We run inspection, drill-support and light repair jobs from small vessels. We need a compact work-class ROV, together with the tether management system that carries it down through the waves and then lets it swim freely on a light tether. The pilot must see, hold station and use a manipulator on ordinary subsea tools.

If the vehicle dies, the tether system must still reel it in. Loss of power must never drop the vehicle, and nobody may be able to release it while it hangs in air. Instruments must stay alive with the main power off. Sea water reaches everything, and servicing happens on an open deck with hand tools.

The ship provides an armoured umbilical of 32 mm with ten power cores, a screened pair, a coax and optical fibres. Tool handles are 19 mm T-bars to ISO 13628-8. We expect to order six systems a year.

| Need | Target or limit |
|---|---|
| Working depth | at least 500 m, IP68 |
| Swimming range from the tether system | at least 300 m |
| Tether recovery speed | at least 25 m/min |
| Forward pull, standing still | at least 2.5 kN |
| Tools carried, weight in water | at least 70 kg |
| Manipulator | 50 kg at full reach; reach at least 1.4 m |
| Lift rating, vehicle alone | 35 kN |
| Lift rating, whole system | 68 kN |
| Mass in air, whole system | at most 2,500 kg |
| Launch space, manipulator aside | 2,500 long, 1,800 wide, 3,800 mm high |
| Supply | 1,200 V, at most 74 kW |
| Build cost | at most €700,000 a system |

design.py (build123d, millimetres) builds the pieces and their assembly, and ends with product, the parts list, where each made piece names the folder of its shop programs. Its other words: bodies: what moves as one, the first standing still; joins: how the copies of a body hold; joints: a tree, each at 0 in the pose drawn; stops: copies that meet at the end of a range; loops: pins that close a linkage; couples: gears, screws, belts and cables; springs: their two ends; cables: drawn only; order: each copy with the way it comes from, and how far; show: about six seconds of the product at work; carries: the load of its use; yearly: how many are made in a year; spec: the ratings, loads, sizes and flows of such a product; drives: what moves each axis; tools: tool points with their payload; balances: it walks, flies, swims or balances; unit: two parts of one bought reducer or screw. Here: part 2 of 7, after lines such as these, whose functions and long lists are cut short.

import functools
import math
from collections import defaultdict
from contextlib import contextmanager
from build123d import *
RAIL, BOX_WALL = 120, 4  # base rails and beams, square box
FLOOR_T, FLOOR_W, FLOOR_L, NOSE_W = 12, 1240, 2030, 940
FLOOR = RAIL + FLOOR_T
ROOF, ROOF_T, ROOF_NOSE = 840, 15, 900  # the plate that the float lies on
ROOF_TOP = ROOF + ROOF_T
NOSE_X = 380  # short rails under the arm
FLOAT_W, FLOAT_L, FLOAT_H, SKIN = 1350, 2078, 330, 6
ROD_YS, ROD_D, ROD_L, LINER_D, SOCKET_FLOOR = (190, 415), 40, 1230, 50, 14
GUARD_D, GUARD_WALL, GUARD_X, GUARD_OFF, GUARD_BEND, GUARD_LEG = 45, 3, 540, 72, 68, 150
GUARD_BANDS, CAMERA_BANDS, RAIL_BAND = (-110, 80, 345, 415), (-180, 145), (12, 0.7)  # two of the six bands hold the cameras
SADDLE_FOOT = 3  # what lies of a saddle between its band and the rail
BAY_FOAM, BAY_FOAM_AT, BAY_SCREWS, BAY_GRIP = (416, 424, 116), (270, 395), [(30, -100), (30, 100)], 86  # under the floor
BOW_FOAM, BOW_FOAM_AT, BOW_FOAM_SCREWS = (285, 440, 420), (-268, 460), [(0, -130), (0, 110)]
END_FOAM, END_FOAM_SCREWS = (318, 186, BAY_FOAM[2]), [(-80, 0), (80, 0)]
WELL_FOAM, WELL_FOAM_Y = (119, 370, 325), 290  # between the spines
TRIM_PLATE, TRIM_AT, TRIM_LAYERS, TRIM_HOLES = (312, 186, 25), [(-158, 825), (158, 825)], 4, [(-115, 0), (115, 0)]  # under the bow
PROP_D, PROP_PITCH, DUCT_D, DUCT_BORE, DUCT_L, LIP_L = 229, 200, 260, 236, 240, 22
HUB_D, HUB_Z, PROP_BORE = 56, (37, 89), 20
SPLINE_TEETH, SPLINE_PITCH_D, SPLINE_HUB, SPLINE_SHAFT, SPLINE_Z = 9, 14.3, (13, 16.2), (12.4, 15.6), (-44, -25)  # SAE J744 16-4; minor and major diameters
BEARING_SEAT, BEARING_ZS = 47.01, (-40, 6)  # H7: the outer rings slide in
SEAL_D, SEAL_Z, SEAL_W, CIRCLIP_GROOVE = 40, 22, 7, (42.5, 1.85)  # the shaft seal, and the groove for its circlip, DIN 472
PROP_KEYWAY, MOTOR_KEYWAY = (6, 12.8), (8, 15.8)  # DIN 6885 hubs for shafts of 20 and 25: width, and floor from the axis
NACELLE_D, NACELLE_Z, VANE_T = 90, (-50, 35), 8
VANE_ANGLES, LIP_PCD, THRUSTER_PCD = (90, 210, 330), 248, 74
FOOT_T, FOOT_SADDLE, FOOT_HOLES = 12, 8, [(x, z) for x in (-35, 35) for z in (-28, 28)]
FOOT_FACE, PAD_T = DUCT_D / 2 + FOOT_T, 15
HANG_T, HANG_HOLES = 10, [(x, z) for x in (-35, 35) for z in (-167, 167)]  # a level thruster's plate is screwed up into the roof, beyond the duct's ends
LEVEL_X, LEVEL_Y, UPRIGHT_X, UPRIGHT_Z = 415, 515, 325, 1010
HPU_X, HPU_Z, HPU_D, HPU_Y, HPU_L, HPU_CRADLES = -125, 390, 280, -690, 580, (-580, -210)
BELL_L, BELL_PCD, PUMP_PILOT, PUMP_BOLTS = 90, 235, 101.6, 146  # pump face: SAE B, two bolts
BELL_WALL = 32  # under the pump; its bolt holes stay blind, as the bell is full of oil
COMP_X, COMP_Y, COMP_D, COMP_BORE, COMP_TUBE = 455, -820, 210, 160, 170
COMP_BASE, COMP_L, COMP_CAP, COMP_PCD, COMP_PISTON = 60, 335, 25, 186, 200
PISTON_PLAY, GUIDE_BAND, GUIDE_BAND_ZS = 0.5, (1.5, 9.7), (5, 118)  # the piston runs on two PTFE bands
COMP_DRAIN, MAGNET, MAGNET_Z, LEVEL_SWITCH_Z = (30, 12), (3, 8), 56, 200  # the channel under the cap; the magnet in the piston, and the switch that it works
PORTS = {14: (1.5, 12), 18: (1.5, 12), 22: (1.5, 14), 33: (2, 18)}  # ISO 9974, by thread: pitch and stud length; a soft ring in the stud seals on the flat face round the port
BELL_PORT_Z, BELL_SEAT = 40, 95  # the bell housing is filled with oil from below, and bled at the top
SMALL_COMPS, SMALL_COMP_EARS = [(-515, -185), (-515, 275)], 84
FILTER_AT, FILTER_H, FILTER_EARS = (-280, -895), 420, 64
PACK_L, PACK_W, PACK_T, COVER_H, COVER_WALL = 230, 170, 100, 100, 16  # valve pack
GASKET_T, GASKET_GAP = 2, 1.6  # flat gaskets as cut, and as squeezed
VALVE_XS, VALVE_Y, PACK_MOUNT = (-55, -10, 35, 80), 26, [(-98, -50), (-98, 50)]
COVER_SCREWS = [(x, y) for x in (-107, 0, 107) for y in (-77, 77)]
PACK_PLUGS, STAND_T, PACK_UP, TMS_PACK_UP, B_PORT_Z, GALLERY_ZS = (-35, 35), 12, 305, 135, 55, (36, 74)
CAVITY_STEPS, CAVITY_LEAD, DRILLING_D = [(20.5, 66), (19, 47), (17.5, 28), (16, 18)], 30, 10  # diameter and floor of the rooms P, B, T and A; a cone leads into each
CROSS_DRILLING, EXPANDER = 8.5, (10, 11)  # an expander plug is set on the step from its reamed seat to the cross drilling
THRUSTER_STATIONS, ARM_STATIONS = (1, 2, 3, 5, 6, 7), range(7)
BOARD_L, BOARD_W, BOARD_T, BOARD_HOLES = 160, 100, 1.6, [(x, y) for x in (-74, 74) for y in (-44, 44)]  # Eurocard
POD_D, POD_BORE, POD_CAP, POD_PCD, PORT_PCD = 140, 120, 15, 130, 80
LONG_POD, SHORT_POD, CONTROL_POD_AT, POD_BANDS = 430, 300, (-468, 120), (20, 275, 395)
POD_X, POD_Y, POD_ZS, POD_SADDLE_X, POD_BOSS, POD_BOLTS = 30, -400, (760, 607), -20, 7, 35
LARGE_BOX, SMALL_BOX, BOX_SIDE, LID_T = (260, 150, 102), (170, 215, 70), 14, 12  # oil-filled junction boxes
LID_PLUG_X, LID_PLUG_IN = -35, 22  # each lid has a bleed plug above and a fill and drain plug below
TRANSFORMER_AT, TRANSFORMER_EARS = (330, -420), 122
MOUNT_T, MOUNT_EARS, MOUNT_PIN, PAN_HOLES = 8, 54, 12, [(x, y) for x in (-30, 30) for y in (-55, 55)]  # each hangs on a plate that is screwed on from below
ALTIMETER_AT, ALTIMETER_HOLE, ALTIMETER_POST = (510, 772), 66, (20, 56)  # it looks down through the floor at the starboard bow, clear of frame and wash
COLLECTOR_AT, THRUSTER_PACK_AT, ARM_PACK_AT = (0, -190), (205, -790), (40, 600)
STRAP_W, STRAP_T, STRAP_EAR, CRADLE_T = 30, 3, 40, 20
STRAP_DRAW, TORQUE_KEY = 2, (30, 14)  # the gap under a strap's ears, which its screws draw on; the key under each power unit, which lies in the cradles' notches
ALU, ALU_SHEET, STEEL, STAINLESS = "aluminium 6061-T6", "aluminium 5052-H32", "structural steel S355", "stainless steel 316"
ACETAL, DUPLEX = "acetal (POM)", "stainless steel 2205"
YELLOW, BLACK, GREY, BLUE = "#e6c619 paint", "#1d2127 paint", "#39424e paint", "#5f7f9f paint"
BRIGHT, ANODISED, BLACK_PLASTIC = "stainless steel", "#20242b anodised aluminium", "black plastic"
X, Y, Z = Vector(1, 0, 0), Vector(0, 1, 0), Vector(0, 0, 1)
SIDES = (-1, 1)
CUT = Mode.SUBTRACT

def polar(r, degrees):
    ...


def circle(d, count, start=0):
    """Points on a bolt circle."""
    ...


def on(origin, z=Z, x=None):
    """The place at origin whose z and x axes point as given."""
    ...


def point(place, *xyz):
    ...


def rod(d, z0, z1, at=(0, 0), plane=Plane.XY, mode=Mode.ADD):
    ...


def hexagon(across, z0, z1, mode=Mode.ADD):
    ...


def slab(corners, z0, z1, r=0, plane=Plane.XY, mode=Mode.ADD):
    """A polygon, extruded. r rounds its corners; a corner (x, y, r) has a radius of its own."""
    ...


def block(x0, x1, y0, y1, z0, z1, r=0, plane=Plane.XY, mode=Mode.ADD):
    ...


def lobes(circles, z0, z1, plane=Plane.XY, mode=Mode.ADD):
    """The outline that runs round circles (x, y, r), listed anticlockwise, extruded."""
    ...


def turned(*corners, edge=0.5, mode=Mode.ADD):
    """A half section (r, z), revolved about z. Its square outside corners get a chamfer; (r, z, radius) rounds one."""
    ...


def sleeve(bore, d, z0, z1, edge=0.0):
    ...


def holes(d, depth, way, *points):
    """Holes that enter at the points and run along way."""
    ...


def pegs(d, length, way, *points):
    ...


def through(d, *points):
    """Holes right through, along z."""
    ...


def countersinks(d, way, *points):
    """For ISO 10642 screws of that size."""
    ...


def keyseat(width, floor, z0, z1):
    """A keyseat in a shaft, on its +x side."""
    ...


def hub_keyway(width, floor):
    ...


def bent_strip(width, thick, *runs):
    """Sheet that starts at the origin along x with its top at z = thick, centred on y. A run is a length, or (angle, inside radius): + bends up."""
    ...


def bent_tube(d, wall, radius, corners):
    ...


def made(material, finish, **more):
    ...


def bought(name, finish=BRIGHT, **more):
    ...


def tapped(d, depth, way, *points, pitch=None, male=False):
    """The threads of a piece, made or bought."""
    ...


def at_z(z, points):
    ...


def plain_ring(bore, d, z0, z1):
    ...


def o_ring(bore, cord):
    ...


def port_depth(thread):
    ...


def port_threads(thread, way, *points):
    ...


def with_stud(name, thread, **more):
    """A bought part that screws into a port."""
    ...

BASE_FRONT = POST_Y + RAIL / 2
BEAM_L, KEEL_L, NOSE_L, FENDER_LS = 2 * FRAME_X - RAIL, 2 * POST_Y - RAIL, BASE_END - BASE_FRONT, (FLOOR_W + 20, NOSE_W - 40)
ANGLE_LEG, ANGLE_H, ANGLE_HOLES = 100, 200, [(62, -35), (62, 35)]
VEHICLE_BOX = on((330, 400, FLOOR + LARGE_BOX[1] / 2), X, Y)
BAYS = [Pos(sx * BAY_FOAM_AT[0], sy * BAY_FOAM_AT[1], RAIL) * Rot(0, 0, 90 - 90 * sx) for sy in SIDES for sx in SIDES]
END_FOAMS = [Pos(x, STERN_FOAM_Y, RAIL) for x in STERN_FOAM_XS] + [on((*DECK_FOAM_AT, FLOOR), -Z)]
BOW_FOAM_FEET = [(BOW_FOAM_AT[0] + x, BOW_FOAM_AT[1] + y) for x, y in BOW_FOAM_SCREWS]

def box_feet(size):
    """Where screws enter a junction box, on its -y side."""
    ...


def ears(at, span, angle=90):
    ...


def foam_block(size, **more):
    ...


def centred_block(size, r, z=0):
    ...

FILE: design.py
def floor_foam(size, screws_at, passages):
    """The face that lies on the floor plate is z = 0."""
    depth = size[2]
    with BuildPart() as part:
        centred_block(size, 10, -depth)
        through(10, *screws_at)
        holes(36, depth - BAY_GRIP, Z, *at_z(-depth, screws_at))
        through(22, *passages)
    return part.part


@foam_block(BAY_FOAM)
def make_bay_foam():
    """The floor's screws are reached through it."""
    feet = [point(BAYS[2].inverse(), *foot, 0) for foot in BOW_FOAM_FEET] + [point(BAYS[3].inverse() * VEHICLE_BOX, *foot) for foot in box_feet(LARGE_BOX)]
    return floor_foam(BAY_FOAM, BAY_SCREWS, feet)


@foam_block(END_FOAM)
def make_end_foam():
    """The nose rail vents through it."""
    return floor_foam(END_FOAM, END_FOAM_SCREWS, [point(END_FOAMS[-1].inverse(), NOSE_X, BASE_FRONT + NOSE_L / 2, 0)])


@foam_block(BOW_FOAM, threads=tapped(8, 24, Z, *at_z(0, BOW_FOAM_SCREWS)))
def make_bow_foam():
    with BuildPart() as part:
        centred_block(BOW_FOAM, 20)
        holes(8, 24, Z, *at_z(0, BOW_FOAM_SCREWS))  # bonded inserts
    return part.part


@foam_block(WELL_FOAM)
def make_well_foam():
    with BuildPart() as part:
        centred_block(WELL_FOAM, 5)
        holes(ROD_D + 1, RAIL, X, *[(-RAIL / 2, y - WELL_FOAM_Y, FLOAT_H / 2) for y in ROD_YS])
    return part.part


@made(STEEL, BLACK)
def make_trim_weight():
    with BuildPart() as part:
        centred_block(TRIM_PLATE, 12)
        through(11, *TRIM_HOLES)
    return part.part


GUARD_PATH = [(-GUARD_X, GUARD_BEND + GUARD_LEG, 0), (-GUARD_X, 0, 0), (GUARD_X, 0, 0), (GUARD_X, GUARD_BEND + GUARD_LEG, 0)]


@made(STAINLESS, YELLOW)
def make_guard_rail():
    with BuildPart() as part:
        bent_tube(GUARD_D, GUARD_WALL, GUARD_BEND, GUARD_PATH)
    return part.part


def saddle_loop(width, thick):
    """The way of a band round the guard rail, which runs along x, and over a saddle's foot on its -z side."""
    with BuildPart(mode=Mode.PRIVATE) as part:
        with BuildSketch(Plane.YZ), Locations((0, -SADDLE_FOOT / 2)):
            SlotCenterToCenter(SADDLE_FOOT, GUARD_D + 2 * thick, rotation=90)
            SlotCenterToCenter(SADDLE_FOOT, GUARD_D, rotation=90, mode=CUT)
        extrude(amount=width / 2, both=True)
    return part.part


def rail_saddle():
    """The rubber-faced saddle of a small unit on the guard rail, with a slot for its band."""
    block(-14, 14, -18, 18, -GUARD_D / 2 - 8, -10)
    holes(GUARD_D, 40, X, (-20, 0, 0))
    add(saddle_loop(RAIL_BAND[0] + 1, RAIL_BAND[1] + 0.5), mode=CUT)


@bought("ball-lock cable tie 12 x 220, stainless 316", material=STAINLESS)
def make_saddle_band():
    width, thick = RAIL_BAND
    with BuildPart() as part:
        add(saddle_loop(width, thick))
        block(-width / 2 - 1, width / 2 + 1, -7, 7, (GUARD_D + thick) / 2, GUARD_D / 2 + 5)
    return part.part


@bought("xenon flasher with its own cells and slotted rail saddle", "#2a4f8f plastic", material="PC", grams=450)
def make_beacon():
    with BuildPart() as part:
        turned((0, -28), (26, -28), (26, -62, 22), (0, -62), edge=0)
        rail_saddle()
    return part.part


@bought("miniature subsea camera with LED ring and slotted rail saddle, 24 V 10 W", BLACK, material=ALU, grams=500)
def make_rail_camera():
    with BuildPart() as part:
        pegs(34, 56, Y, (0, -34, -44))
        pegs(12, 14, Z, (0, 8, -69))
        rail_saddle()
        holes(26, 3, Y, (0, -34, -44))
    return part.part


# ================================================================ thruster: z along the duct, the propeller toward +z, the foot toward +y
@made(ALU, YELLOW, inside=BLACK)
def make_duct():
    with BuildPart() as part:
        sleeve(DUCT_BORE, DUCT_D, -DUCT_L / 2, DUCT_L / 2)
        for s in SIDES:
            holes(4, 16, Z * -s, *at_z(s * DUCT_L / 2, circle(LIP_PCD, 3, 30)))
    return part.part


@made(ACETAL, BLACK_PLASTIC)
def make_duct_lip():
    with BuildPart() as part:
        turned((DUCT_BORE / 2, 0), (DUCT_D / 2 + 1, 0), (DUCT_D / 2 + 1, LIP_L, 5), (DUCT_BORE / 2, LIP_L, 6), edge=0)
        through(4.5, *circle(LIP_PCD, 3, 30))
        holes(8, LIP_L, Z, *at_z(10, circle(LIP_PCD, 3, 30)))
    return part.part


@made(ALU, BLACK)
def make_vane():
    inner, outer = NACELLE_D / 2, math.sqrt((DUCT_BORE / 2) ** 2 - (VANE_T / 2) ** 2)
    with BuildPart() as part:
        slab([(inner, -42), (outer, -60), (outer, 10), (inner, 14)], 0, VANE_T)
    return part.part


@made(ALU, YELLOW)
def make_duct_foot():
    """A saddle: the duct's crest lies on z = 0."""
    with BuildPart() as part:
        block(-50, 50, -45, 45, -FOOT_SADDLE, FOOT_T, 8)
        holes(DUCT_D, 100, Y, (0, -50, -DUCT_D / 2))
        through(10, *FOOT_HOLES)
    return part.part


@made(ALU, BLACK)
def make_thruster_plate():
    half = HANG_HOLES[-1][1] + 16
    with BuildPart() as part:
        block(-52, 52, -half, half, 0, HANG_T, 16)
        countersinks(10, -Z, *at_z(HANG_T, FOOT_HOLES))
        through(11, *HANG_HOLES)
    return part.part


def nacelle_section(seat):
    back, front = NACELLE_Z
    mouth = BEARING_SEAT / 2 + 0.5
    turned((seat / 2, back + mouth - seat / 2), (mouth, back), (NACELLE_D / 2, back), (NACELLE_D / 2, 18), (HUB_D / 2 + 2, front), (SEAL_D / 2, front), (SEAL_D / 2, SEAL_Z), (18.5, SEAL_Z), (18.5, 18), (seat / 2, 18))


@made(ALU, BLACK)
def make_nacelle():
    """Oil-filled bearing housing: two 6005 bearings, and a pressure seal under a circlip behind the propeller."""
    with BuildPart() as part:
        nacelle_section(BEARING_SEAT)
        rod(CIRCLIP_GROOVE[0], SEAL_Z + SEAL_W, SEAL_Z + SEAL_W + CIRCLIP_GROOVE[1], mode=CUT)
        holes(6, 18, Z, *at_z(NACELLE_Z[0], circle(THRUSTER_PCD, 4, 45)))
    return part.part


@made(ALU, "aluminium")
def make_bearing_spacer():
    """Lies between the outer rings."""
    with BuildPart() as part:
        sleeve(41, 46.9, BEARING_ZS[0] + 12.1, BEARING_ZS[1], edge=0.3)
    return part.part


def spline(minor, major, play=0):
    """The corners of the motor's spline. Its 30 degree flanks are drawn straight"""
    def half(d):
        return 90 / SPLINE_TEETH - math.degrees(math.tan(math.radians(30)) * (d / SPLINE_PITCH_D - 1)) + play

    return [polar(d / 2, k * 360 / SPLINE_TEETH + s * half(d)) for k in range(SPLINE_TEETH) for s, d in ((-1, minor), (-1, major), (1, major), (1, minor))]


@made(STAINLESS, BRIGHT)
def make_propeller_shaft():
    with BuildPart() as part:
        turned((0, -44), (12.5, -44), (12.5, -28), (15.5, -28), (15.5, 6), (12.5, 6), (12.5, HUB_Z[0]), (9.99, HUB_Z[0]), (9.99, HUB_Z[1] - 6), (6.5, HUB_Z[1] - 6),
               (6.5, HUB_Z[1] - 1), (8, HUB_Z[1] - 1), (8, 111), (0, 111))
        keyseat(6, 6.5, 46, 74)
        slab(spline(*SPLINE_HUB), *SPLINE_Z, mode=CUT)
        rod(SPLINE_HUB[0], SPLINE_Z[0], SPLINE_Z[1] + 5, mode=CUT)  # with room for the broach's chips
    return part.part


BLADE_ROWS = [(18, 30, 12), (45, 56, 9), (70, 76, 6.5), (95, 92, 4.5), (120, 102, 3.5)]  # radius, width seen along the shaft, thickness
BLADE_Z = sum(HUB_Z) / 2


def blade_edge(r, width):
    """How far the blade's edge lies along the shaft from its middle."""
    return width / 2 * PROP_PITCH / (2 * math.pi * max(r, 28))


def blade_section(r, width, thick):
    w, rise = width / 2, blade_edge(r, width)
    edges = []
    for s in SIDES:
        edges.append(Edge.make_spline([Vector(r, -w, BLADE_Z - rise + s), Vector(r, 0, BLADE_Z + s * thick / 2), Vector(r, w, BLADE_Z + rise + s)], parameters=[0, 0.5, 1]))
        edges.append(Edge.make_line((r, s * w, BLADE_Z + s * rise - 1), (r, s * w, BLADE_Z + s * rise + 1)))
    return Wire(edges)


def propeller_casting():
    with BuildPart(mode=Mode.PRIVATE) as part:
        rod(HUB_D, *HUB_Z)
        with PolarLocations(0, 3):
            add(Solid.make_loft([blade_section(*row) for row in BLADE_ROWS]))
        rod(PROP_D, 0, 130, mode=Mode.INTERSECT)
        fillet([e for e in part.edges().filter_by(GeomType.BSPLINE) if all(math.hypot((e @ end).X, (e @ end).Y) < HUB_D / 2 + 0.1 for end in (0, 1))], 3)
    return part.part


@made(STAINLESS, "polished stainless steel")
def make_propeller():
    with BuildPart() as part:
        add(propeller_casting())
        through(PROP_BORE, (0, 0))
        hub_keyway(*PROP_KEYWAY)
    return part.part


@bought("BEARING 6005")
def make_bearing_inner():
    return plain_ring(25, 32, 0, 12)


@bought("BEARING 6005")
def make_bearing_outer():
    return plain_ring(32.6, 47, 0, 12)


@bought("rotary shaft seal 25 x 40 x 7, pressure type BABSL, fkm, 5 bar at 2000 rpm", "black rubber", material="rubber FKM")
def make_shaft_seal():
    with BuildPart() as part:
        turned((20, 0), (20, 7), (13, 7), (12.3, 1.5), (14.5, 0.5), (15, 5), (18, 5), (18, 0), edge=0)
    return part.part


@bought("circlip for bores DIN 472 40 x 1.75, stainless", material="stainless spring steel 301", flexible=True)
def make_seal_circlip():
    with BuildPart() as part:
        sleeve(CIRCLIP_GROOVE[0] - 7.8, CIRCLIP_GROOVE[0], 0, 1.75)
        block(0, SEAL_D, -4, 4, 0, 1.75, mode=CUT)
    return part.part


THRUSTER_MOTOR = "hydraulic piston motor 16 cm3, hardened stainless shaft with SAE A 9-tooth spline, O-ring pilot, case drain, 180 bar, 2000 rpm"
THRUSTER_PORTS, THRUSTER_DRAIN = [(s * 16, 0, -150) for s in SIDES], (0, -19, -147)


@bought(THRUSTER_MOTOR, BLACK, material=STAINLESS, grams=1900)
def make_thruster_motor():
    back = NACELLE_Z[0]
    with BuildPart() as part:
        turned((0, -135), (26, -135), (31, -125), (31, back - 12), (44, back - 12), (44, back), (23.45, back), (23.45, -40.3), (19, -40.3), (19, -46), (7.6, -46), (7.6, -69.9), (22.2, -69.9), (22.2, -115.1), (0, -115.1), edge=0)
        through(6.6, *circle(THRUSTER_PCD, 4, 45))
        pegs(16, 16, Z, *THRUSTER_PORTS)
        pegs(13, 13, Z, THRUSTER_DRAIN)
    return part.part


@bought(THRUSTER_MOTOR, material=STAINLESS, grams=560)
def make_thruster_motor_shaft():
    with BuildPart() as part:
        rod(44, -115, -70)
        rod(15, -70, -45)
        slab(spline(*SPLINE_SHAFT, play=-0.4), -45, SPLINE_Z[1] - 1)
    return part.part


@made(ALU, BLACK)
def make_thruster_angle():
    with BuildPart() as part:
        slab([(0, 0), (ANGLE_LEG, 0), (ANGLE_LEG, PAD_T), (PAD_T, PAD_T), (PAD_T, ANGLE_H), (0, ANGLE_H)], -52, 52)
        countersinks(10, -X, *[(PAD_T, UPRIGHT_Z - ROOF_TOP + v, u) for u, v in FOOT_HOLES])
        holes(11, PAD_T, Y, *[(x, 0, z) for x, z in ANGLE_HOLES])
    return part.part


# ================================================================ power unit
MOTOR = "oil-filled subsea induction motor 56 kW, 1200 V three-phase, 35 A, 2900 rpm, O-ring pilot, with torque key and thermal protector"
PUMP = "pressure-compensated piston pump 63 cm3, 180 bar, SAE B with O-ring pilot, with 56 kW power limiter and relief valve 210 bar"
PUMP_END = BELL_L + 142
PUMP_OUTLET, PUMP_INLET, PUMP_MAKE_UP, PUMP_GAUGE = (112, 25, HPU_Y - FILTER_AT[1]), (90, -25, BELL_L + 47), (146, -45, BELL_L + 95), (145, 0, PUMP_END)
PUMP_DRAIN, PUMP_FLUSH = (0, -78, BELL_L + 105), (0, -78, BELL_L + 45)  # the case's two ports
MOTOR_GLAND, MOTOR_OIL, PUMP_HOLES = (0, HPU_D / 2 + 35, -HPU_L + 10), (-60, HPU_D / 2 + 35, 55 - HPU_L), circle(PUMP_BOLTS, 2, 135)


@bought(MOTOR, BLACK, material=ALU, grams=84000, threads=tapped(12, 26, -Z, *at_z(0, circle(BELL_PCD, 4, 45))))
def make_motor_stator():
    with BuildPart() as part:
        turned((0, -HPU_L), (HPU_D / 2 - 20, -HPU_L), (HPU_D / 2, 20 - HPU_L), (HPU_D / 2, 0), (90, 0), (90, 4), (19.1, 4), (19.1, -70), (56, -70), (56, 70 - HPU_L), (0, 70 - HPU_L), edge=0)
        block(-45, 45, HPU_D / 2 - 15, HPU_D / 2 + 60, 25 - HPU_L, 85 - HPU_L, 10)
        sleeve(HPU_D - 2, HPU_D + 16, HPU_Y - HPU_CRADLES[0] + STRAP_W / 2, HPU_Y - HPU_CRADLES[0] + STRAP_W / 2 + 12)  # this rib and the terminal block bear on the straps
        block(-TORQUE_KEY[0] / 2, TORQUE_KEY[0] / 2, -HPU_D / 2 - TORQUE_KEY[1], 5 - HPU_D / 2, 70 - HPU_L, -80)
        pegs(34, 16, Z, MOTOR_GLAND)
        pegs(14, 16, X, MOTOR_OIL)
        holes(12, 26, -Z, *at_z(0, circle(BELL_PCD, 4, 45)))
    return part.part


@bought(MOTOR, "steel", material="mild steel S235", grams=35000)
def make_motor_rotor():
    with BuildPart() as part:
        rod(110, 71 - HPU_L, -71)
        rod(38, -71, 44)
        block(0, 22, -5, 5, 10, 44)
    return part.part


@made(ALU, ANODISED)
def make_bell_housing():
    with BuildPart() as part:
        turned((90.05, 0), (135, 0), (135, 18), (100, 18), (92, BELL_L), (PUMP_PILOT / 2 + 0.02, BELL_L), (PUMP_PILOT / 2 + 0.02, BELL_L - BELL_WALL), (80, BELL_L - BELL_WALL), (80, 6), (90.05, 6), edge=1)
        through(13.5, *circle(BELL_PCD, 4, 45))
        holes(12, 25, -Z, *at_z(BELL_L, PUMP_HOLES))
        for s in SIDES:
            holes(24, 6, Y * s, (0, s * BELL_SEAT, BELL_PORT_Z))
            holes(14, 20, Y * -s, (0, s * BELL_SEAT, BELL_PORT_Z))
    return part.part


@bought("gear coupling 38 / 25, keyed, 400 Nm", "steel", material="steel C45")
def make_coupling():
    with BuildPart() as part:
        turned((19, 8), (35, 8), (35, 76), (12.5, 76), (12.5, 44), (19, 44))
        block(0, 22.3, -5, 5, 8, 44, mode=CUT)
        block(0, 15.8, -4, 4, 44, 76, mode=CUT)
    return part.part


@bought(PUMP, "#2b3038 paint", material="cast iron", grams=15000, threads=tapped(14, 14, -Z, PUMP_GAUGE, pitch=1.5) + port_threads(33, -Y, PUMP_OUTLET) + port_threads(33, Y, PUMP_INLET))
def make_pump():
    with BuildPart() as part:
        lobes([(*PUMP_HOLES[0], 15), (*polar(62, 225), 8), (*PUMP_HOLES[1], 15), (*polar(62, 45), 8)], BELL_L, BELL_L + 16)
        turned((0, BELL_L - 9), (PUMP_PILOT / 2, BELL_L - 9), (PUMP_PILOT / 2, BELL_L), (60, BELL_L), (60, BELL_L + 120), (63, BELL_L + 120), (63, PUMP_END), (0, PUMP_END), edge=0)
        block(-30, 30, 40, 105, BELL_L + 40, BELL_L + 110, 8)  # pressure compensator
        block(40, 174, -25, 25, BELL_L + 20, PUMP_END, 6)  # port block
        holes(33, port_depth(33), -Y, PUMP_OUTLET)
        holes(33, port_depth(33), Y, PUMP_INLET)
        pegs(40, 22, Y, PUMP_MAKE_UP)
        pegs(18, 22, Y, PUMP_FLUSH)
        pegs(26, 22, Y, PUMP_DRAIN)
        holes(14, 14, -Z, PUMP_GAUGE)
        holes(14, 16, Z, *at_z(BELL_L, PUMP_HOLES))
        holes(25.2, 40, Z, (0, 0, BELL_L - 9))
        holes(84.4, 60.2, Z, (0, 0, BELL_L + 29.9))
    return part.part


@bought(PUMP, "steel", material="steel C45", grams=2900)
def make_pump_shaft():
    with BuildPart() as part:
        rod(25, 46, BELL_L + 30)
        rod(84, BELL_L + 30, BELL_L + 90)
        block(0, 15.5, -4, 4, 46, 76)
    return part.part


def strap_span(d):
    """From the middle of a strap to each screw."""
    return d / 2 + STRAP_EAR / 2 + 3 * STRAP_T


def strap_runs(d):
    return STRAP_EAR, (90, 2 * STRAP_T), 12, (-180, d / 2), 12, (90, 2 * STRAP_T), STRAP_EAR


STRAP_DROP = 12 + 3 * STRAP_T  # from the middle of what a strap holds down to its ears


def strap(d):
    with BuildPart() as part:
        bent_strip(STRAP_W, STRAP_T, *strap_runs(d))
        through(9, (STRAP_EAR / 2, 0), (STRAP_EAR / 2 + 2 * strap_span(d), 0))
    return part.part


def cradle(d, height, window):
    w, top = strap_span(d) + 16, height - STRAP_DROP - STRAP_DRAW
    with BuildPart() as part:
        slab([(-w, 0), (w, 0), (w, top), (-w, top)], 0, CRADLE_T)
        through(d, (0, height))
        block(-TORQUE_KEY[0] / 2 - 0.2, TORQUE_KEY[0] / 2 + 0.2, height - d / 2 - TORQUE_KEY[1] - 4, height, 0, CRADLE_T, 3, mode=CUT)
        block(30 - w, w - 30, 30, 30 + window, 0, CRADLE_T, 18, mode=CUT)
        holes(8, 24, -Y, *[(s * strap_span(d), top, CRADLE_T / 2) for s in SIDES])
    return part.part


@made(ALU, BLACK)
def make_motor_cradle():
    return cradle(HPU_D, HPU_Z - FLOOR, 42)


@made(STAINLESS, BRIGHT)
def make_motor_strap():
    return strap(HPU_D)


# ================================================================ compensator: a spring behind a piston keeps the oil above sea pressure
# It stands on its cap, with the oil on top: the spring's room drains, and air gathers under the relief and bleed valve.
COMP_PORTS = {"fore": (-Y, 22, "Main coupling"), "port": (-X, 33, "Suction elbow"), "starboard": (X, 22, "Main elbow")}  # which way each faces, its thread and its fitting
COMP_FLOOR, PISTON_T, SPRING_SEAT, COMP_SKIRT = 15, 30, 61, 135
COMP_SPRING_L = COMP_BASE + COMP_L - COMP_PISTON - PISTON_T


@made(ALU, ANODISED)
def make_compensator_base():
    r = COMP_BORE / 2 - 0.05
    with BuildPart() as part:
        turned((0, 0), (COMP_D / 2, 0), (COMP_D / 2, COMP_BASE), (r, COMP_BASE), (r, COMP_BASE + 6), (r - 3.1, COMP_BASE + 6), (r - 3.1, COMP_BASE + 11.4), (r, COMP_BASE + 11.4),
               (r, COMP_BASE + 18), (60, COMP_BASE + 18), (60, COMP_FLOOR), (0, COMP_FLOOR), edge=0.3)
        through(11, *circle(COMP_PCD, 4, 45))
        through(14, (0, 0))
        for way, thread, _ in COMP_PORTS.values():
            seat = way * (COMP_D / 2 - 3) + Z * COMP_BASE / 2
            holes(round(1.45 * thread), 6, way, seat)
            holes(thread, port_depth(thread), -way, seat)
            holes(round(0.82 * thread), 46, -way, seat)
    return part.part


@made(ALU, ANODISED)
def make_compensator_barrel():
    with BuildPart() as part:
        sleeve(COMP_BORE, COMP_TUBE, 0, COMP_L, edge=1)
    return part.part


BAND_FLOOR = COMP_BORE / 2 - GUIDE_BAND[0] - 0.05


@made(ALU, ANODISED)
def make_compensator_piston():
    """Of the barrel's alloy."""
    r = (COMP_BORE - PISTON_PLAY) / 2

    def groove(floor, z, width):
        return [(r, z), (floor, z), (floor, z + width), (r, z + width)]

    low, high = (groove(BAND_FLOOR, z - 0.1, GUIDE_BAND[1] + 0.2) for z in GUIDE_BAND_ZS)
    with BuildPart() as part:
        turned((0, 0), (r, 0), *low, *groove(COMP_BORE / 2 - 3.15, 20, 5.4), *groove(BAND_FLOOR - MAGNET[0], MAGNET_Z - 0.1, MAGNET[1] + 0.2), *high,
               (r, COMP_SKIRT), (SPRING_SEAT, COMP_SKIRT), (SPRING_SEAT, PISTON_T), (0, PISTON_T), edge=0.3)
    return part.part


@bought("guide band 9.7 x 1.5 of carbon-filled PTFE, cut to length for a 160 bore", BLACK_PLASTIC, material="PTFE", flexible=True)
def make_guide_band():
    return plain_ring(2 * BAND_FLOOR, 2 * (BAND_FLOOR + GUIDE_BAND[0]), 0, GUIDE_BAND[1])


@bought("plastic-bonded ferrite magnet band 8 x 3, cut to length for a 160 bore", "black rubber", material="rubber NBR")
def make_magnet_band():
    return plain_ring(2 * (BAND_FLOOR - MAGNET[0]), 2 * BAND_FLOOR, 0, MAGNET[1])


LEVEL_LEAD = (4, 14, -44)


@bought("potted subsea reed switch with a clamp for a 10 mm tie rod, two contacts 52 apart, 24 V", material=STAINLESS, grams=160)
def make_level_switch():
    """The rod is its z axis, and the barrel lies toward -x. The piston's magnet passes its contacts at half and at a fifth of the oil."""
    with BuildPart() as part:
        block((COMP_TUBE - COMP_PCD) / 2, 12, -9, 22, -36, 36, 2)
        through(10, (0, 0))
        block(-12, 0, -5, 5, -36, 36, mode=CUT)
        pegs(8, 4, -Y, (3, -9, -20), (3, -9, 20))  # the clamp's screws
        pegs(9, 8, Z, LEVEL_LEAD)
    return part.part


@bought("ORING 152x4", "black rubber", material="rubber NBR")
def make_compensator_seal():
    return o_ring(152, 4)


@made("stainless steel 304", BLACK)
def make_compensator_spring():
    """Its coat keeps the sea off it, and insulates it from the aluminium."""
    return plain_ring(102, 120, 0, COMP_SPRING_L)


@made(ALU, ANODISED)
def make_compensator_cap():
    with BuildPart() as part:
        turned((20, 0), (SPRING_SEAT, 0), (SPRING_SEAT, -8), (COMP_BORE / 2 - 0.2, -8), (COMP_BORE / 2 - 0.2, 0), (COMP_D / 2, 0), (COMP_D / 2, COMP_CAP), (20, COMP_CAP), edge=1)
        block(-COMP_DRAIN[0] / 2, COMP_DRAIN[0] / 2, -COMP_D, COMP_D, COMP_CAP - COMP_DRAIN[1], COMP_CAP, mode=CUT)
        through(11, *circle(COMP_PCD, 4, 45))
    return part.part

@with_stud("oil relief valve with hand bleed, opens outward at 1.5 bar, 5 L/min at 3 bar", 14)
def make_oil_relief_valve():
    """Lets out what the compensator can't take once its piston is on the stop"""
    with BuildPart() as part:
        rod(14, -PORTS[14][1], 0)
        hexagon(19, 0, 8)
        rod(18, 8, 24)
        rod(8, 24, 28)  # the bleed button
    return part.part


TIE_L = FLOOR_T + COMP_BASE + COMP_L + COMP_CAP + 13


@bought(f"ROD M10x{TIE_L}")
def make_tie_rod():
    with BuildPart() as part:
        rod(10, -TIE_L, 0)
    return part.part


def eared_can(d, height, span, screw):
    """The body of an upright unit that two screws hold down through ears along y."""
    turned((0, 0), (d / 2, 0), (d / 2, height - 30), (d / 2 - 14, height), (0, height), edge=0)
    block(-14, 14, -span - 12, span + 12, 0, 9, 10)
    through(1.1 * screw, *ears((0, 0), span))


SMALL_COMP_LEAD = (0, -44, 245)


@bought("rolling-diaphragm oil compensator 2.5 L, 0.7 bar, with low-level contact", BLACK_PLASTIC, material=ACETAL, grams=5200)
def make_small_compensator():
    with BuildPart() as part:
        eared_can(POD_D, 235, SMALL_COMP_EARS, 8)
        rod(60, 235, 255)
        rod(16, 255, 275)
        pegs(10, 16, Y, SMALL_COMP_LEAD)
        for z in (130, 185):
            turned((POD_D / 2 - 3, z), (POD_D / 2 + 1, z), (POD_D / 2 + 1, z + 8), (POD_D / 2 - 3, z + 8), edge=0, mode=CUT)
    return part.part


FILTER_PORTS, FILTER_INLET = [(0, -26, FILTER_H), (0, 22, FILTER_H)], (52, 0, FILTER_H - 26)


@bought("pressure filter 180 L/min, 10 micron, with bypass valve", ANODISED, material=ALU, grams=9500,
        threads=port_threads(22, -Z, FILTER_PORTS[0]) + port_threads(33, -Z, FILTER_PORTS[1]) + port_threads(33, -X, FILTER_INLET))
def make_filter():
    with BuildPart() as part:
        rod(98, 0, FILTER_H - 80)
        rod(106, 196, 220)  # the bowl's clamp ring, with its two screws
        pegs(13, 12, -Y, *[(s * 15, -46, 208) for s in SIDES])
        block(-52, 52, -52, 52, FILTER_H - 80, FILTER_H, 14)
        block(-14, 14, -FILTER_EARS - 12, FILTER_EARS + 12, 0, 9, 10)
        through(9, *ears((0, 0), FILTER_EARS))
        for thread, way, at in ((22, -Z, FILTER_PORTS[0]), (33, -Z, FILTER_PORTS[1]), (33, -X, FILTER_INLET)):
            holes(thread, port_depth(thread), way, at)
    return part.part


@bought("glycerine-filled gauge 63 mm, 0 to 250 bar, back entry M14x1.5 with face seal", "#8fa9c9 paint", material=STAINLESS, grams=280, threads=tapped(14, 11, -Z, (0, 0, 0), pitch=1.5, male=True))
def make_gauge():
    with BuildPart() as part:
        turned((0, -11), (7, -11), (7, 34), (31, 34), (31, 58), (34, 58), (34, 64), (29, 64), (29, 61), (0, 61), edge=0)
        hexagon(19, 0, 12)
    return part.part


THRUSTER_PACK = on((*THRUSTER_PACK_AT, FLOOR + PACK_UP), Y, Z)
PIPE_D, PIPE_WALL, PIPE_BEND, PIPE_RISE = 28, 2.5, 56, 112  # 165 L/min run at 6.6 m/s
PIPE_TO = tuple(point(THRUSTER_PACK, 0, 0, GALLERY_ZS[1]) - Vector(FILTER_AT) - Vector(FILTER_PORTS[1]))[:2]
PIPE_PATH = [(0, 0, 0), (0, 0, PIPE_RISE), (math.hypot(*PIPE_TO), 0, PIPE_RISE), (math.hypot(*PIPE_TO), 0, 0)]


@made(STAINLESS, BRIGHT)
def make_pressure_pipe():
    """From the filter to the thrusters' valve pack."""
    with BuildPart() as part:
        bent_tube(PIPE_D, PIPE_WALL, PIPE_BEND, PIPE_PATH)
    return part.part


HPU, PIPE_SEAT = on((HPU_X, HPU_Y, HPU_Z), -Y, X), 12
DELIVERY_FROM = HPU * on(Vector(PUMP_OUTLET) + Y * PIPE_SEAT, Y, -X)
DELIVERY_TO = point(DELIVERY_FROM.inverse(), *(Vector(*FILTER_AT, FLOOR) + Vector(FILTER_INLET) + X * PIPE_SEAT))
DELIVERY_PATH = [(0, 0, 0), (0, 0, DELIVERY_TO.Z), (DELIVERY_TO.X, 0, DELIVERY_TO.Z)]
RETURN_D, RETURN_WALL, RETURN_BEND, RETURN_DROP = 35, 2, 70, 125  # 3.6 m/s
RETURN_FROM = point(THRUSTER_PACK, -PACK_L / 2 - PIPE_SEAT, 0, GALLERY_ZS[0])
RETURN_TO = point(HPU, *PUMP_INLET) - Z * PIPE_SEAT - RETURN_FROM
RETURN_SPAN = math.hypot(RETURN_TO.X, RETURN_TO.Y)
RETURN_PATH = [(0, 0, 0), (0, 0, -RETURN_DROP), (RETURN_SPAN, 0, -RETURN_DROP), (RETURN_SPAN, 0, RETURN_TO.Z)]


@made(STAINLESS, BRIGHT)
def make_delivery_pipe():
    """From the pump to the filter."""
    with BuildPart() as part:
        bent_tube(PIPE_D, PIPE_WALL, PIPE_BEND, DELIVERY_PATH)
    return part.part


@made(STAINLESS, BRIGHT)
def make_return_pipe():
    """From the thrusters' valve pack back to the pump."""
    with BuildPart() as part:
        bent_tube(RETURN_D, RETURN_WALL, RETURN_BEND, RETURN_PATH)
    return part.part


# ================================================================ valve pack: x along the galleries, ports A toward -z and B toward both sides in y, the oil-filled cover toward +z
VALVES = [(x, s * VALVE_Y) for s in SIDES for x in VALVE_XS]
VALVE_H, PLUG_Z = 54, 45


DRILLINGS = [(x, -PACK_W / 2, z) for z in GALLERY_ZS for x in VALVE_XS]  # from the galleries to both rows of cavities; plugged
THRUSTER_RETURN_END = -1  # the thrusters' return leaves at the far end, where its coupling has room


def cavity_cones():
    """Where each of a cavity's steps leads into the next: the two diameters, and the heights of the cone's top and foot."""
    return [(d, less, z, z - (d - less) / 2 / math.tan(math.radians(CAVITY_LEAD))) for (d, z), (less, _) in zip(CAVITY_STEPS, CAVITY_STEPS[1:])]


def manifold(threads, trunk, gallery_d, return_end=1):
    """threads: that of each station's two ports; trunk: that of the galleries."""
    with BuildPart(mode=Mode.PRIVATE) as cavity:
        (first, _), (last, floor) = CAVITY_STEPS[0], CAVITY_STEPS[-1]
        rod(22, PACK_T - 17, PACK_T)
        steps = [corner for d, less, top, foot in cavity_cones() for corner in ((d / 2, top), (less / 2, foot))]
        turned((0, PACK_T), (first / 2, PACK_T), *steps, (last / 2, floor), (0, floor), edge=0)
    with BuildPart() as part:
        block(-PACK_L / 2, PACK_L / 2, -PACK_W / 2, PACK_W / 2, 0, PACK_T, 6)
        with Locations(*VALVES):
            add(cavity.part, mode=CUT)
        for (x, y), thread in zip(VALVES, threads):
            s = math.copysign(1, y)
            for way, at, reach in ((Z, (x, y, 0), floor), (Y * -s, (x, s * PACK_W / 2, B_PORT_Z), PACK_W / 2 - VALVE_Y)):  # ports A and B
                holes(thread, port_depth(thread), way, at)
                holes(DRILLING_D, reach, way, at)
        for end, z in zip((return_end, 1), GALLERY_ZS):  # return and pressure galleries
            holes(trunk, port_depth(trunk), X * -end, (end * PACK_L / 2, 0, z))
            holes(gallery_d, PACK_L / 2 + max(-end * x for x in VALVE_XS) + 10, X * -end, (end * PACK_L / 2, 0, z))
        holes(CROSS_DRILLING, PACK_W / 2 + VALVE_Y, Y, *DRILLINGS)
        holes(*EXPANDER, Y, *DRILLINGS)
        holes(10, 24, Z, *at_z(0, PACK_MOUNT))
        holes(6, 20, -Z, *at_z(PACK_T, COVER_SCREWS))
    return part.part


@made(ALU, ANODISED)
def make_manifold():
    return manifold([14] * len(VALVES), 22, 18)


@made(ALU, ANODISED)
def make_thruster_manifold():
    return manifold([18 if k in THRUSTER_STATIONS else 14 for k in range(len(VALVES))], 33, 24, THRUSTER_RETURN_END)


def valve_of(litres):
    """The spool is chosen so that full signal gives its user's top speed."""
    name = f"pressure-compensated proportional 4/3 cartridge valve M22x1.5, float centre, with face seal and land seals, {litres} L/min, two coils 24 V 1 A"
    return bought(name, "steel", material="steel C45", grams=520, threads=tapped(22, 12, -Z, (0, 0, 0), pitch=1.5, male=True))


@functools.cache
def cartridge():
    lands = [(d / 2 - 0.05, z - PACK_T + up) for (d, z), (_, above) in zip(CAVITY_STEPS[:0:-1], CAVITY_STEPS[-2::-1]) for up in (0.5, above - z + 0.5)]
    with BuildPart() as part:
        turned((0, lands[0][1]), *lands[:-1], (lands[-1][0], -12), (11, -12), (11, 8), (15, 8), (15, 30), (12, 30), (12, 32), (15, 32), (15, VALVE_H), (0, VALVE_H), edge=0)
        hexagon(27, 0, 8)
    return part.part


@valve_of(35)
def make_valve():
    return cartridge()


@valve_of(6)
def make_medium_valve():
    return cartridge()


@valve_of(3)
def make_small_valve():
    return cartridge()


@valve_of(1)
def make_fine_valve():
    return cartridge()


@made("rubber NBR", "black rubber")
def make_cover_gasket():
    with BuildPart() as part:
        block(-PACK_L / 2, PACK_L / 2, -PACK_W / 2, PACK_W / 2, 0, GASKET_T, 6)
        block(COVER_WALL - PACK_L / 2, PACK_L / 2 - COVER_WALL, COVER_WALL - PACK_W / 2, PACK_W / 2 - COVER_WALL, 0, GASKET_T, 14, mode=CUT)
        through(6.6, *COVER_SCREWS)
    return part.part


BOSS_Z, BOARD_ROOM, COVER_GRIP = COVER_H - 14, 5, 48


@made(ALU, ANODISED)
def make_valve_cover():
    with BuildPart() as part:
        block(-PACK_L / 2, PACK_L / 2, -PACK_W / 2, PACK_W / 2, 0, COVER_H, 6)
        block(COVER_WALL - PACK_L / 2, PACK_L / 2 - COVER_WALL, COVER_WALL - PACK_W / 2, PACK_W / 2 - COVER_WALL, 0, BOSS_Z, 14, mode=CUT)
        block(-68, 68, -54, 54, BOSS_Z, BOSS_Z + BOARD_ROOM, 14, mode=CUT)  # room under the board
        holes(3, 10, Z, *at_z(BOSS_Z, BOARD_HOLES))
        through(6.6, *COVER_SCREWS)
        holes(11, COVER_H - COVER_GRIP, -Z, *at_z(COVER_H, COVER_SCREWS))
        holes(16, COVER_WALL, -X, *[(PACK_L / 2, y, PLUG_Z) for y in PACK_PLUGS])
        for s in SIDES:  # it is filled from below and bled at the top
            holes(14, COVER_WALL, X * -s, (s * PACK_L / 2, 0, PLUG_Z))
    return part.part


def stand(height, notch=None):
    """The plate that a valve pack is screwed to; height is that of the pack's middle. A return pipe passes the notch in its foot."""
    w, top = PACK_W / 2, height + PACK_MOUNT[0][0] + 16
    with BuildPart() as part:
        slab([(-w, 0, 0), (w, 0, 0), (w, top), (-w, top)], 0, STAND_T, 12)
        through(11, *[(y, height + x) for x, y in PACK_MOUNT])
        if notch:
            block(-w - 20, notch[0] - w, -20, notch[1], 0, STAND_T, 12, mode=CUT)
    return part.part


@made(ALU, BLACK)
def make_valve_stand():
    return stand(PACK_UP, (45, 85))


# The boards' sockets: x, y, and the height of the mouth above the board's underside.
VALVE_SOCKETS = {"24 V": (61, 28, 12.7), "bus": (-61, 28, 8.7), "switches": (-61, -28, 8.7), "coils": (60, 0, 10.1), "water probe": (61, -28, 8.7)}
CONTROL_SOCKETS = {"24 V": (66, 30, 12.7), "pan": (66, 11, 8.7), "tilt": (66, -11, 8.7), "bus 1": (-72, 30, 8.7), "bus 2": (-63, 30, 8.7), "dimmers": (-72, -30, 8.7), "water probe": (66, -32, 8.7),
                   **{f"link {k + 1}": (-72, 14 - 14 * k, 8.7) for k in range(3)}}  # a link has four pins: fused 24 V, ground and the bus's pair


def bare_board():
    with BuildPart() as part:
        block(-BOARD_L / 2, BOARD_L / 2, -BOARD_W / 2, BOARD_W / 2, 0, BOARD_T)
        through(3.2, *BOARD_HOLES)
    return part.part


@made("FR4", "green")
def make_valve_board():
    return bare_board()


@made("FR4", "green")
def make_control_board():
    return bare_board()


WATER_PROBE = (16, 10, 4)
POD_PROBE, COVER_PROBE, BOX_PROBE = on((0, 50, -25), -Z), on((COVER_WALL - PACK_L / 2, 42, 66), X), on((0, BOX_SIDE - LARGE_BOX[1] / 2, 48), Y)  # each at the lowest place


@bought("water probe: two gold contacts on an insulating pad, with its lead", "green", material="PA6", grams=3)
def make_water_probe():
    with BuildPart() as part:
        centred_block(WATER_PROBE, 2)
    return part.part


# ================================================================ one-atmosphere pods
CAP_SCREWS, POD_PORTS, SEAL_ZS, FIBRE_PORT = circle(POD_PCD, 3, 90), circle(PORT_PCD, 6, 30), (-8, -18), 4
VENT_D, TRANSDUCER_L = 6, 36  # a pod that has leaked blows off through the valve in its head
TRAY_Y, TRAY_L, TRAY_BOLTS, TRAY_EYE, BOARD_UP = -14, 205, [(-16, 0), (16, 0)], 29, 125


def pod_tube(length):
    with BuildPart() as part:
        sleeve(POD_BORE, POD_D, 0, length, edge=1)
        holes(5, 18, Z, *at_z(0, CAP_SCREWS))
        holes(5, 18, -Z, *at_z(length, CAP_SCREWS))
    return part.part


@made(ALU, ANODISED)
def make_control_pod_tube():
    return pod_tube(LONG_POD)


@made(ALU, ANODISED)
def make_pod_tube():
    return pod_tube(SHORT_POD)


def pod_cap():
    """H8/f7 spigot with two O-ring grooves."""
    r, grooves = POD_BORE / 2 - 0.04, []
    for z in SEAL_ZS:
        grooves += [(r, z + 2.35), (r - 2.75, z + 2.35), (r - 2.75, z - 2.35), (r, z - 2.35)]
    turned((0, POD_CAP), (POD_D / 2, POD_CAP), (POD_D / 2, 0), (r, 0), *grooves, (r, -25), (0, -25), edge=0.3)
    through(5.5, *CAP_SCREWS)


@made(ALU, ANODISED)
def make_pod_head():
    with BuildPart() as part:
        pod_cap()
        holes(16, 18, -Z, *at_z(POD_CAP, POD_PORTS))
        through(13, *POD_PORTS)
        holes(6, 16, Z, *at_z(-25, TRAY_BOLTS))
        holes(14, port_depth(14), -Z, (0, 0, POD_CAP))
        through(VENT_D, (0, 0))
    return part.part


@with_stud("pressure relief and vacuum test valve, opens outward at 0.3 bar, shut against 100 bar", 14)
def make_relief_valve():
    with BuildPart() as part:
        turned((0, -PORTS[14][1]), (7, -PORTS[14][1]), (7, 8), (9, 8), (9, 20), (0, 20), edge=0)
        hexagon(19, 0, 8)
        holes(6, 3, -Z, (0, 0, 20))
    return part.part


def pod_foot():
    pod_cap()
    rod(100, POD_CAP, POD_CAP + POD_BOSS)
    holes(8, 22, -Z, *at_z(POD_CAP + POD_BOSS, ears((0, 0), POD_BOLTS)))


@made(ALU, ANODISED)
def make_pod_base():
    with BuildPart() as part:
        pod_foot()
    return part.part


@made(ALU, ANODISED)
def make_sensor_pod_base():
    """The sea reaches the depth transducer through its middle"""
    with BuildPart() as part:
        pod_foot()
        holes(14, port_depth(14), Z, (0, 0, -25))
        through(VENT_D, (0, 0))
    return part.part


@with_stud("depth transducer 0 to 100 bar, 0.1 %, 24 V", 14, grams=110)
def make_depth_transducer():
    with BuildPart() as part:
        turned((1.5, -PORTS[14][1]), (7, -PORTS[14][1]), (7, 8), (10, 8), (10, TRANSDUCER_L), (0, TRANSDUCER_L), (0, 0), (1.5, 0), edge=0)
        hexagon(19, 0, 8)
    return part.part


@bought("ORING 113x3.5", "black rubber", material="rubber NBR")
def make_pod_seal():
    return o_ring(113, 3.5)


MODULE_L, MODULE_HOLES = 110, [(-62, 0), (62, 0)]  # a bought module on the tray's back
TRAY_T, TRAY_RUNS = 3, (24, (90, 4), TRAY_L)
TRAY_FACE = 24 + 4  # the tray's inner face, from its foot's end


@made(ALU_SHEET, "aluminium")
def make_pod_tray():
    with BuildPart() as part:
        bent_strip(BOARD_W, TRAY_T, *TRAY_RUNS)
        through(6.6, *[(TRAY_FACE + TRAY_Y, x) for x, _ in TRAY_BOLTS])
        through(VENT_D + 2, (TRAY_FACE + TRAY_Y, 0))
        holes(3, TRAY_T, X, *[(TRAY_FACE, y, BOARD_UP + x) for x, y in BOARD_HOLES])
        holes(3, TRAY_T, X, *[(TRAY_FACE, y, BOARD_UP + x) for x, y in MODULE_HOLES])
        holes(24, TRAY_T, X, *[(TRAY_FACE, y, TRAY_EYE) for y in (-32, 0, 32)])  # for the leads from the ports behind it
    return part.part


@bought("spacer sleeve 3.2 x 6 x 6", "aluminium", material=ALU)
def make_board_spacer():
    return plain_ring(3.2, 6, 0, 6)


def tray_module():
    with BuildPart() as part:
        centred_block((MODULE_L + 26, 56, 5), 4)
        centred_block((MODULE_L, 56, 25), 4, 5)
        through(3.4, *MODULE_HOLES)
    return part.part


@bought("fibre-optic modem for RS-485 and video, 24 V 6 W", GREY, material=ALU, grams=300)
def make_modem():
    return tray_module()


@bought("two-channel solid-state lamp dimmer 110 V, 2 x 6 A, with fuses and isolated inputs", GREY, material=ALU, grams=350)
def make_dimmer():
    return tray_module()


@bought("navigation module: gyro compass, inputs for depth, sonar, altimeter and water probe, RS-485 port and video multiplexer, 24 V 12 W", GREY, material=ALU, grams=1400)
def make_gyro():
    with BuildPart() as part:
        block(-BOARD_L / 2, BOARD_L / 2, -BOARD_W / 2, BOARD_W / 2, 0, 4, 4)
        block(-62, 62, -36, 36, 4, 52, 8)
        through(3.4, *BOARD_HOLES)
    return part.part


POD_DROPS, POD_PLATE_T = [(0, ROOF - z) for z in POD_ZS], 12


@made(ALU, BLACK)
def make_pod_hanger():
    """Both short pods are screwed to it by their bases, which sets the gyro square to the vehicle."""
    with BuildPart() as part:
        slab([(-60, 0, 0), (60, 0, 0), (60, POD_DROPS[1][1] + 60), (-60, POD_DROPS[1][1] + 60)], 0, POD_PLATE_T, 40)
        through(9, *[p for at in POD_DROPS for p in ears(at, POD_BOLTS)])
        through(30, *POD_DROPS)
    return part.part


@made(ALU, BLACK)
def make_pod_saddle():
    """Carries the pods' other ends, and is open aft, where they come out."""
    r, low = POD_D / 2 + 0.2, POD_DROPS[1][1] + POD_D / 2 + 25
    with BuildPart() as part:
        slab([(-30, 0, 0), (115, 0, 0), (115, low, 70), (-30, low, 5)], 0, POD_PLATE_T)
        through(2 * r, *POD_DROPS)
        for _, y in POD_DROPS:
            block(-40, 0, y - r, y + r, 0, POD_PLATE_T, mode=CUT)
    return part.part


# ================================================================ junction boxes, transformer, cameras and sensors
def lid_screws(size):
    """One at each corner, and one in the middle of each side."""
    return [(x * (size[0] - BOX_SIDE - 2) / 2, y * (size[1] - BOX_SIDE - 2) / 2) for x in (-1, 0, 1) for y in (-1, 0, 1) if x or y]


def box_ports(size):
    """Penetrators and connectors, each as (point, outward way)."""
    l, w, mid = size[0] / 2, size[1] / 2, (size[2] + BOX_SIDE) / 2
    if size == SMALL_BOX:
        return [((l, y, mid), X) for y in (-50, 50)], [((l, 0, mid - 12), X)]
    return [((s * (l - 65), PENETRATOR_Y, 0), -Z) for s in SIDES], [((x, w, HIGH_PORT_Z if k == HIGH_PORT else mid), Y) for k, x in enumerate((-84, -28, 28, 84))]


TERMINAL_L, TERMINAL_W, TERMINAL_FOOT, TERMINAL_H, TERMINAL_HOLES = 180, 44, 17, 51, [(0, -30), (0, 30)]
PENETRATOR_Y, TERMINAL_Y = -38, 15  # in a large box the cables come in beside the terminal block, with room for their cores to turn
HIGH_PORT, HIGH_PORT_Z = 2, 82  # one of its ports lies above the block, so that fibres can run to it
CASSETTE, CASSETTE_Y, CASSETTE_HOLES = (84, 12, 84), -52, [(-25, -35), (25, -35)]
EARTH_AT, EARTH_TIP = (45, 38), (57, 38, 14)  # the box's own earth screw, and where its lead leaves the tag


def terminal_seat(size):
    return Pos(0, 0, BOX_SIDE) * (Rot(0, 0, 90) if size == SMALL_BOX else Pos(0, TERMINAL_Y, 0))


def lid_plugs(size):
    return [(LID_PLUG_X, s * (size[1] / 2 - LID_PLUG_IN)) for s in SIDES]


@bought("fibre splice cassette 84 x 84 x 12 with foot, four splices, bend radius 30", BLACK_PLASTIC, material="PA6", grams=60)
def make_splice_cassette():
    l, t, h = CASSETTE
    with BuildPart() as part:
        block(-l / 2, l / 2, CASSETTE_Y - t / 2, CASSETTE_Y + t / 2, 0, h, 2)
        block(-l / 2, l / 2, CASSETTE_Y, CASSETTE_HOLES[0][1] + 8, 0, 4, 2)
        through(5.5, *CASSETTE_HOLES)
    return part.part


POWER_POLES = ["instruments 1", "instruments 2", "U in", "V in", "W in", None, None, "earth", None, "W out", "V out", "U out"]  # in the termination box
SIGNAL_POLES = ["bus A", "bus B", "switch 1", "switch 2", "switch 3", "switch 4", "water", "switch supply", "0 V", "24 V", "video", "video screen", "earth", None, None, None]  # in the deck box


def pole_x(k, count):
    return (k - (count - 1) / 2) * TERMINAL_L / count


def terminal_row(count):
    with BuildPart() as part:
        block(-30, 30, -37, 37, 0, TERMINAL_FOOT, 4)
        block(-TERMINAL_L / 2, TERMINAL_L / 2, -TERMINAL_W / 2, TERMINAL_W / 2, TERMINAL_FOOT, TERMINAL_H, 2)
        holes(8, 8, -Z, *[(pole_x(k, count), s * 12, TERMINAL_H) for k in range(count) for s in SIDES])  # the clamp screws' wells
        through(5.5, *TERMINAL_HOLES)
    return part.part


@bought("high-voltage terminal block, 12 poles with barriers, 10 mm2, 1500 V 57 A", "white plastic", material="PA6", grams=420)
def make_terminal_block():
    return terminal_row(len(POWER_POLES))


@bought("signal terminal block, 16 poles, 2.5 mm2", "#8a8f94 plastic", material="PA6", grams=300)
def make_signal_block():
    return terminal_row(len(SIGNAL_POLES))


@bought("ring terminal M5 with upright barrel, 6 mm2, tinned", "zinc steel", material="copper")
def make_earth_tag():
    reach = EARTH_TIP[0] - EARTH_AT[0]
    with BuildPart() as part:
        lobes([(0, 0, 5), (reach, 0, 3.2)], 0, 1)
        rod(6, 1, EARTH_TIP[2], (reach, 0))
        through(5.3, (0, 0))
    return part.part


def junction_box(size):
    l, w, h = size[0] / 2, size[1] / 2, size[2]
    with BuildPart() as part:
        block(-l, l, -w, w, 0, h, 8)
        block(BOX_SIDE - l, l - BOX_SIDE, BOX_SIDE - w, w - BOX_SIDE, BOX_SIDE, h, 16, mode=CUT)
        holes(6, 22, -Z, *at_z(h, lid_screws(size)))
        holes(8, 21, Y, *box_feet(size))
        holes(5, 11, -Z, *[point(terminal_seat(size), *p, 0) for p in TERMINAL_HOLES + [EARTH_AT]], *at_z(BOX_SIDE, CASSETTE_HOLES if size == LARGE_BOX else []))
        for d, ports in zip((36, 16), box_ports(size)):
            for at, out in ports:
                holes(d, BOX_SIDE, -out, at)
    return part.part


def lid(size, thick, open_inside=False):
    l, w = size[0] / 2, size[1] / 2
    with BuildPart() as part:
        block(-l, l, -w, w, 0, thick, 8)
        if open_inside:
            block(BOX_SIDE - l, l - BOX_SIDE, BOX_SIDE - w, w - BOX_SIDE, 0, thick, 16, mode=CUT)
        else:
            through(14, *lid_plugs(size))
        through(6.6, *lid_screws(size))
    return part.part


@made(ALU, ANODISED)
def make_large_box():
    return junction_box(LARGE_BOX)


@made(ALU, "#4d6078 paint")
def make_large_lid():
    return lid(LARGE_BOX, LID_T)


@made("rubber NBR", "black rubber")
def make_large_gasket():
    return lid(LARGE_BOX, GASKET_T, True)


@made(ALU, ANODISED)
def make_small_box():
    return junction_box(SMALL_BOX)


@made(ALU, BLUE)
def make_small_lid():
    return lid(SMALL_BOX, LID_T)


@made("rubber NBR", "black rubber")
def make_small_gasket():
    return lid(SMALL_BOX, GASKET_T, True)


TRANSFORMER_PORTS = at_z(360, circle(110, 5))


@bought("oil-filled single-phase transformer and rectifier, 1200 V to 110 V 2 kVA and 24 V 25 A, with fuses", GREY, material=ALU, grams=46000)
def make_transformer():
    with BuildPart() as part:
        eared_can(210, 330, TRANSFORMER_EARS, 10)
        pegs(24, 30, -Z, *TRANSFORMER_PORTS)
    return part.part


TMS_SUPPLY_PORTS = [(x, 0, -24) for x in (-90, -30, 30, 90)] + [(-60, 36, -24)]  # 1200 V on to the power unit, 24 V, 110 V, oil; both 1200 V circuits in


@bought("oil-filled single-phase transformer and rectifier, 1200 V to 110 V 500 VA and 24 V 10 A, with fuses, three through terminals for a motor and its own compensator", "#4d6078 paint", material=ALU, grams=19000, threads=tapped(8, 20, Y, *box_feet(LARGE_BOX)))
def make_tms_transformer():
    l, w, h = LARGE_BOX[0] / 2, LARGE_BOX[1] / 2, LARGE_BOX[2]
    with BuildPart() as part:
        block(-l, l, -w, w - 12, 0, h, 8)
        block(-l - 6, l + 6, -w, w - 6, h, h + 10, 8)
        pegs(10, 6, Z, *at_z(h + 10, [(x, y) for x in (-l + 6, 0, l - 6) for y in (10 - w, w - 16)]))
        pegs(24, 24, Z, *TMS_SUPPLY_PORTS)
        holes(8, 20, Y, *box_feet(LARGE_BOX))
    return part.part


def stemmed_unit(d, length, head):
    """A lamp or camera that looks along +x and hangs under z = 0 by one M8 screw, with a hole for a dowel."""
    drop = -head / 2 - 14
    with BuildPart() as part:
        pegs(d, length, X, (-length / 2, 0, drop))
        pegs(head, 26, X, (length / 2 - 26, 0, drop))
        pegs(18, 16, -X, (-length / 2, 0, drop))
        rod(32, drop, 0)
        holes(head - 12, 4, -X, (length / 2, 0, drop))
        holes(3.1, 6, -Z, (MOUNT_PIN, 0, 0))
        holes(8, 18, -Z, (0, 0, 0))
    return part.part


STEM = tapped(8, 18, -Z, (0, 0, 0))
LAMP, CAMERA = (50, 100, 76), (62, 150, 68)


@bought("subsea lamp 110 V 250 W, dimmable", "#8c9bab paint", material=ALU, grams=900, threads=STEM)
def make_lamp():
    return stemmed_unit(*LAMP)


@bought("subsea colour zoom camera 24 V 8 W", "#8c9bab paint", material=ALU, grams=1500, threads=STEM)
def make_camera():
    return stemmed_unit(*CAMERA)


def hanging_unit(d, length):
    with BuildPart() as part:
        turned((0, 0), (d / 2, 0), (d / 2, 60 - length), (d / 2 + 4, 60 - length), (d / 2 + 4, 16 - length), (d / 2 - 12, -length), (0, -length), edge=0)
        pegs(18, d / 2 + 16, -Y, (0, 0, -40))
        holes(3.1, 6, -Z, (0, MOUNT_PIN, 0))
        holes(8, 18, -Z, (0, 0, 0))
    return part.part


@bought("scanning avoidance sonar 675 kHz, 24 V 12 W", "#2a4f8f plastic", material=ALU, grams=3000, threads=STEM)
def make_sonar():
    return hanging_unit(84, 200)


@bought("altimeter 200 kHz, 0.6 to 30 m, 24 V 2 W", BLACK_PLASTIC, material=ACETAL, grams=1100, threads=STEM)
def make_altimeter():
    return hanging_unit(50, 160)


@made(ALU, BLACK)
def make_altimeter_post():
    d, height = ALTIMETER_POST
    with BuildPart() as part:
        rod(d, 0, height)
        holes(8, 20, -Z, (0, 0, height))
    return part.part


COLLECTOR_ANGLES, COLLECTOR_R, COLLECTOR_Z, COLLECTOR_OUTLET = (225, 315, 113, 67, 158, 22, 270), 58, -28, -70  # the last angle is the fill coupling's


@bought("drain collector with seven hose tails and a fill coupling", ANODISED, material=ALU, grams=600, threads=STEM)
def make_drain_collector():
    with BuildPart() as part:
        rod(2 * COLLECTOR_R - 36, -44, 0)
        rod(24, COLLECTOR_OUTLET, -44)
        for angle in COLLECTOR_ANGLES:
            pegs(24 if angle == COLLECTOR_ANGLES[-1] else 14, 24, Vector(polar(-1, angle)), (*polar(COLLECTOR_R, angle), COLLECTOR_Z))
        holes(3.1, 6, -Z, (0, MOUNT_PIN, 0))
        holes(8, 18, -Z, (0, 0, 0))
    return part.part
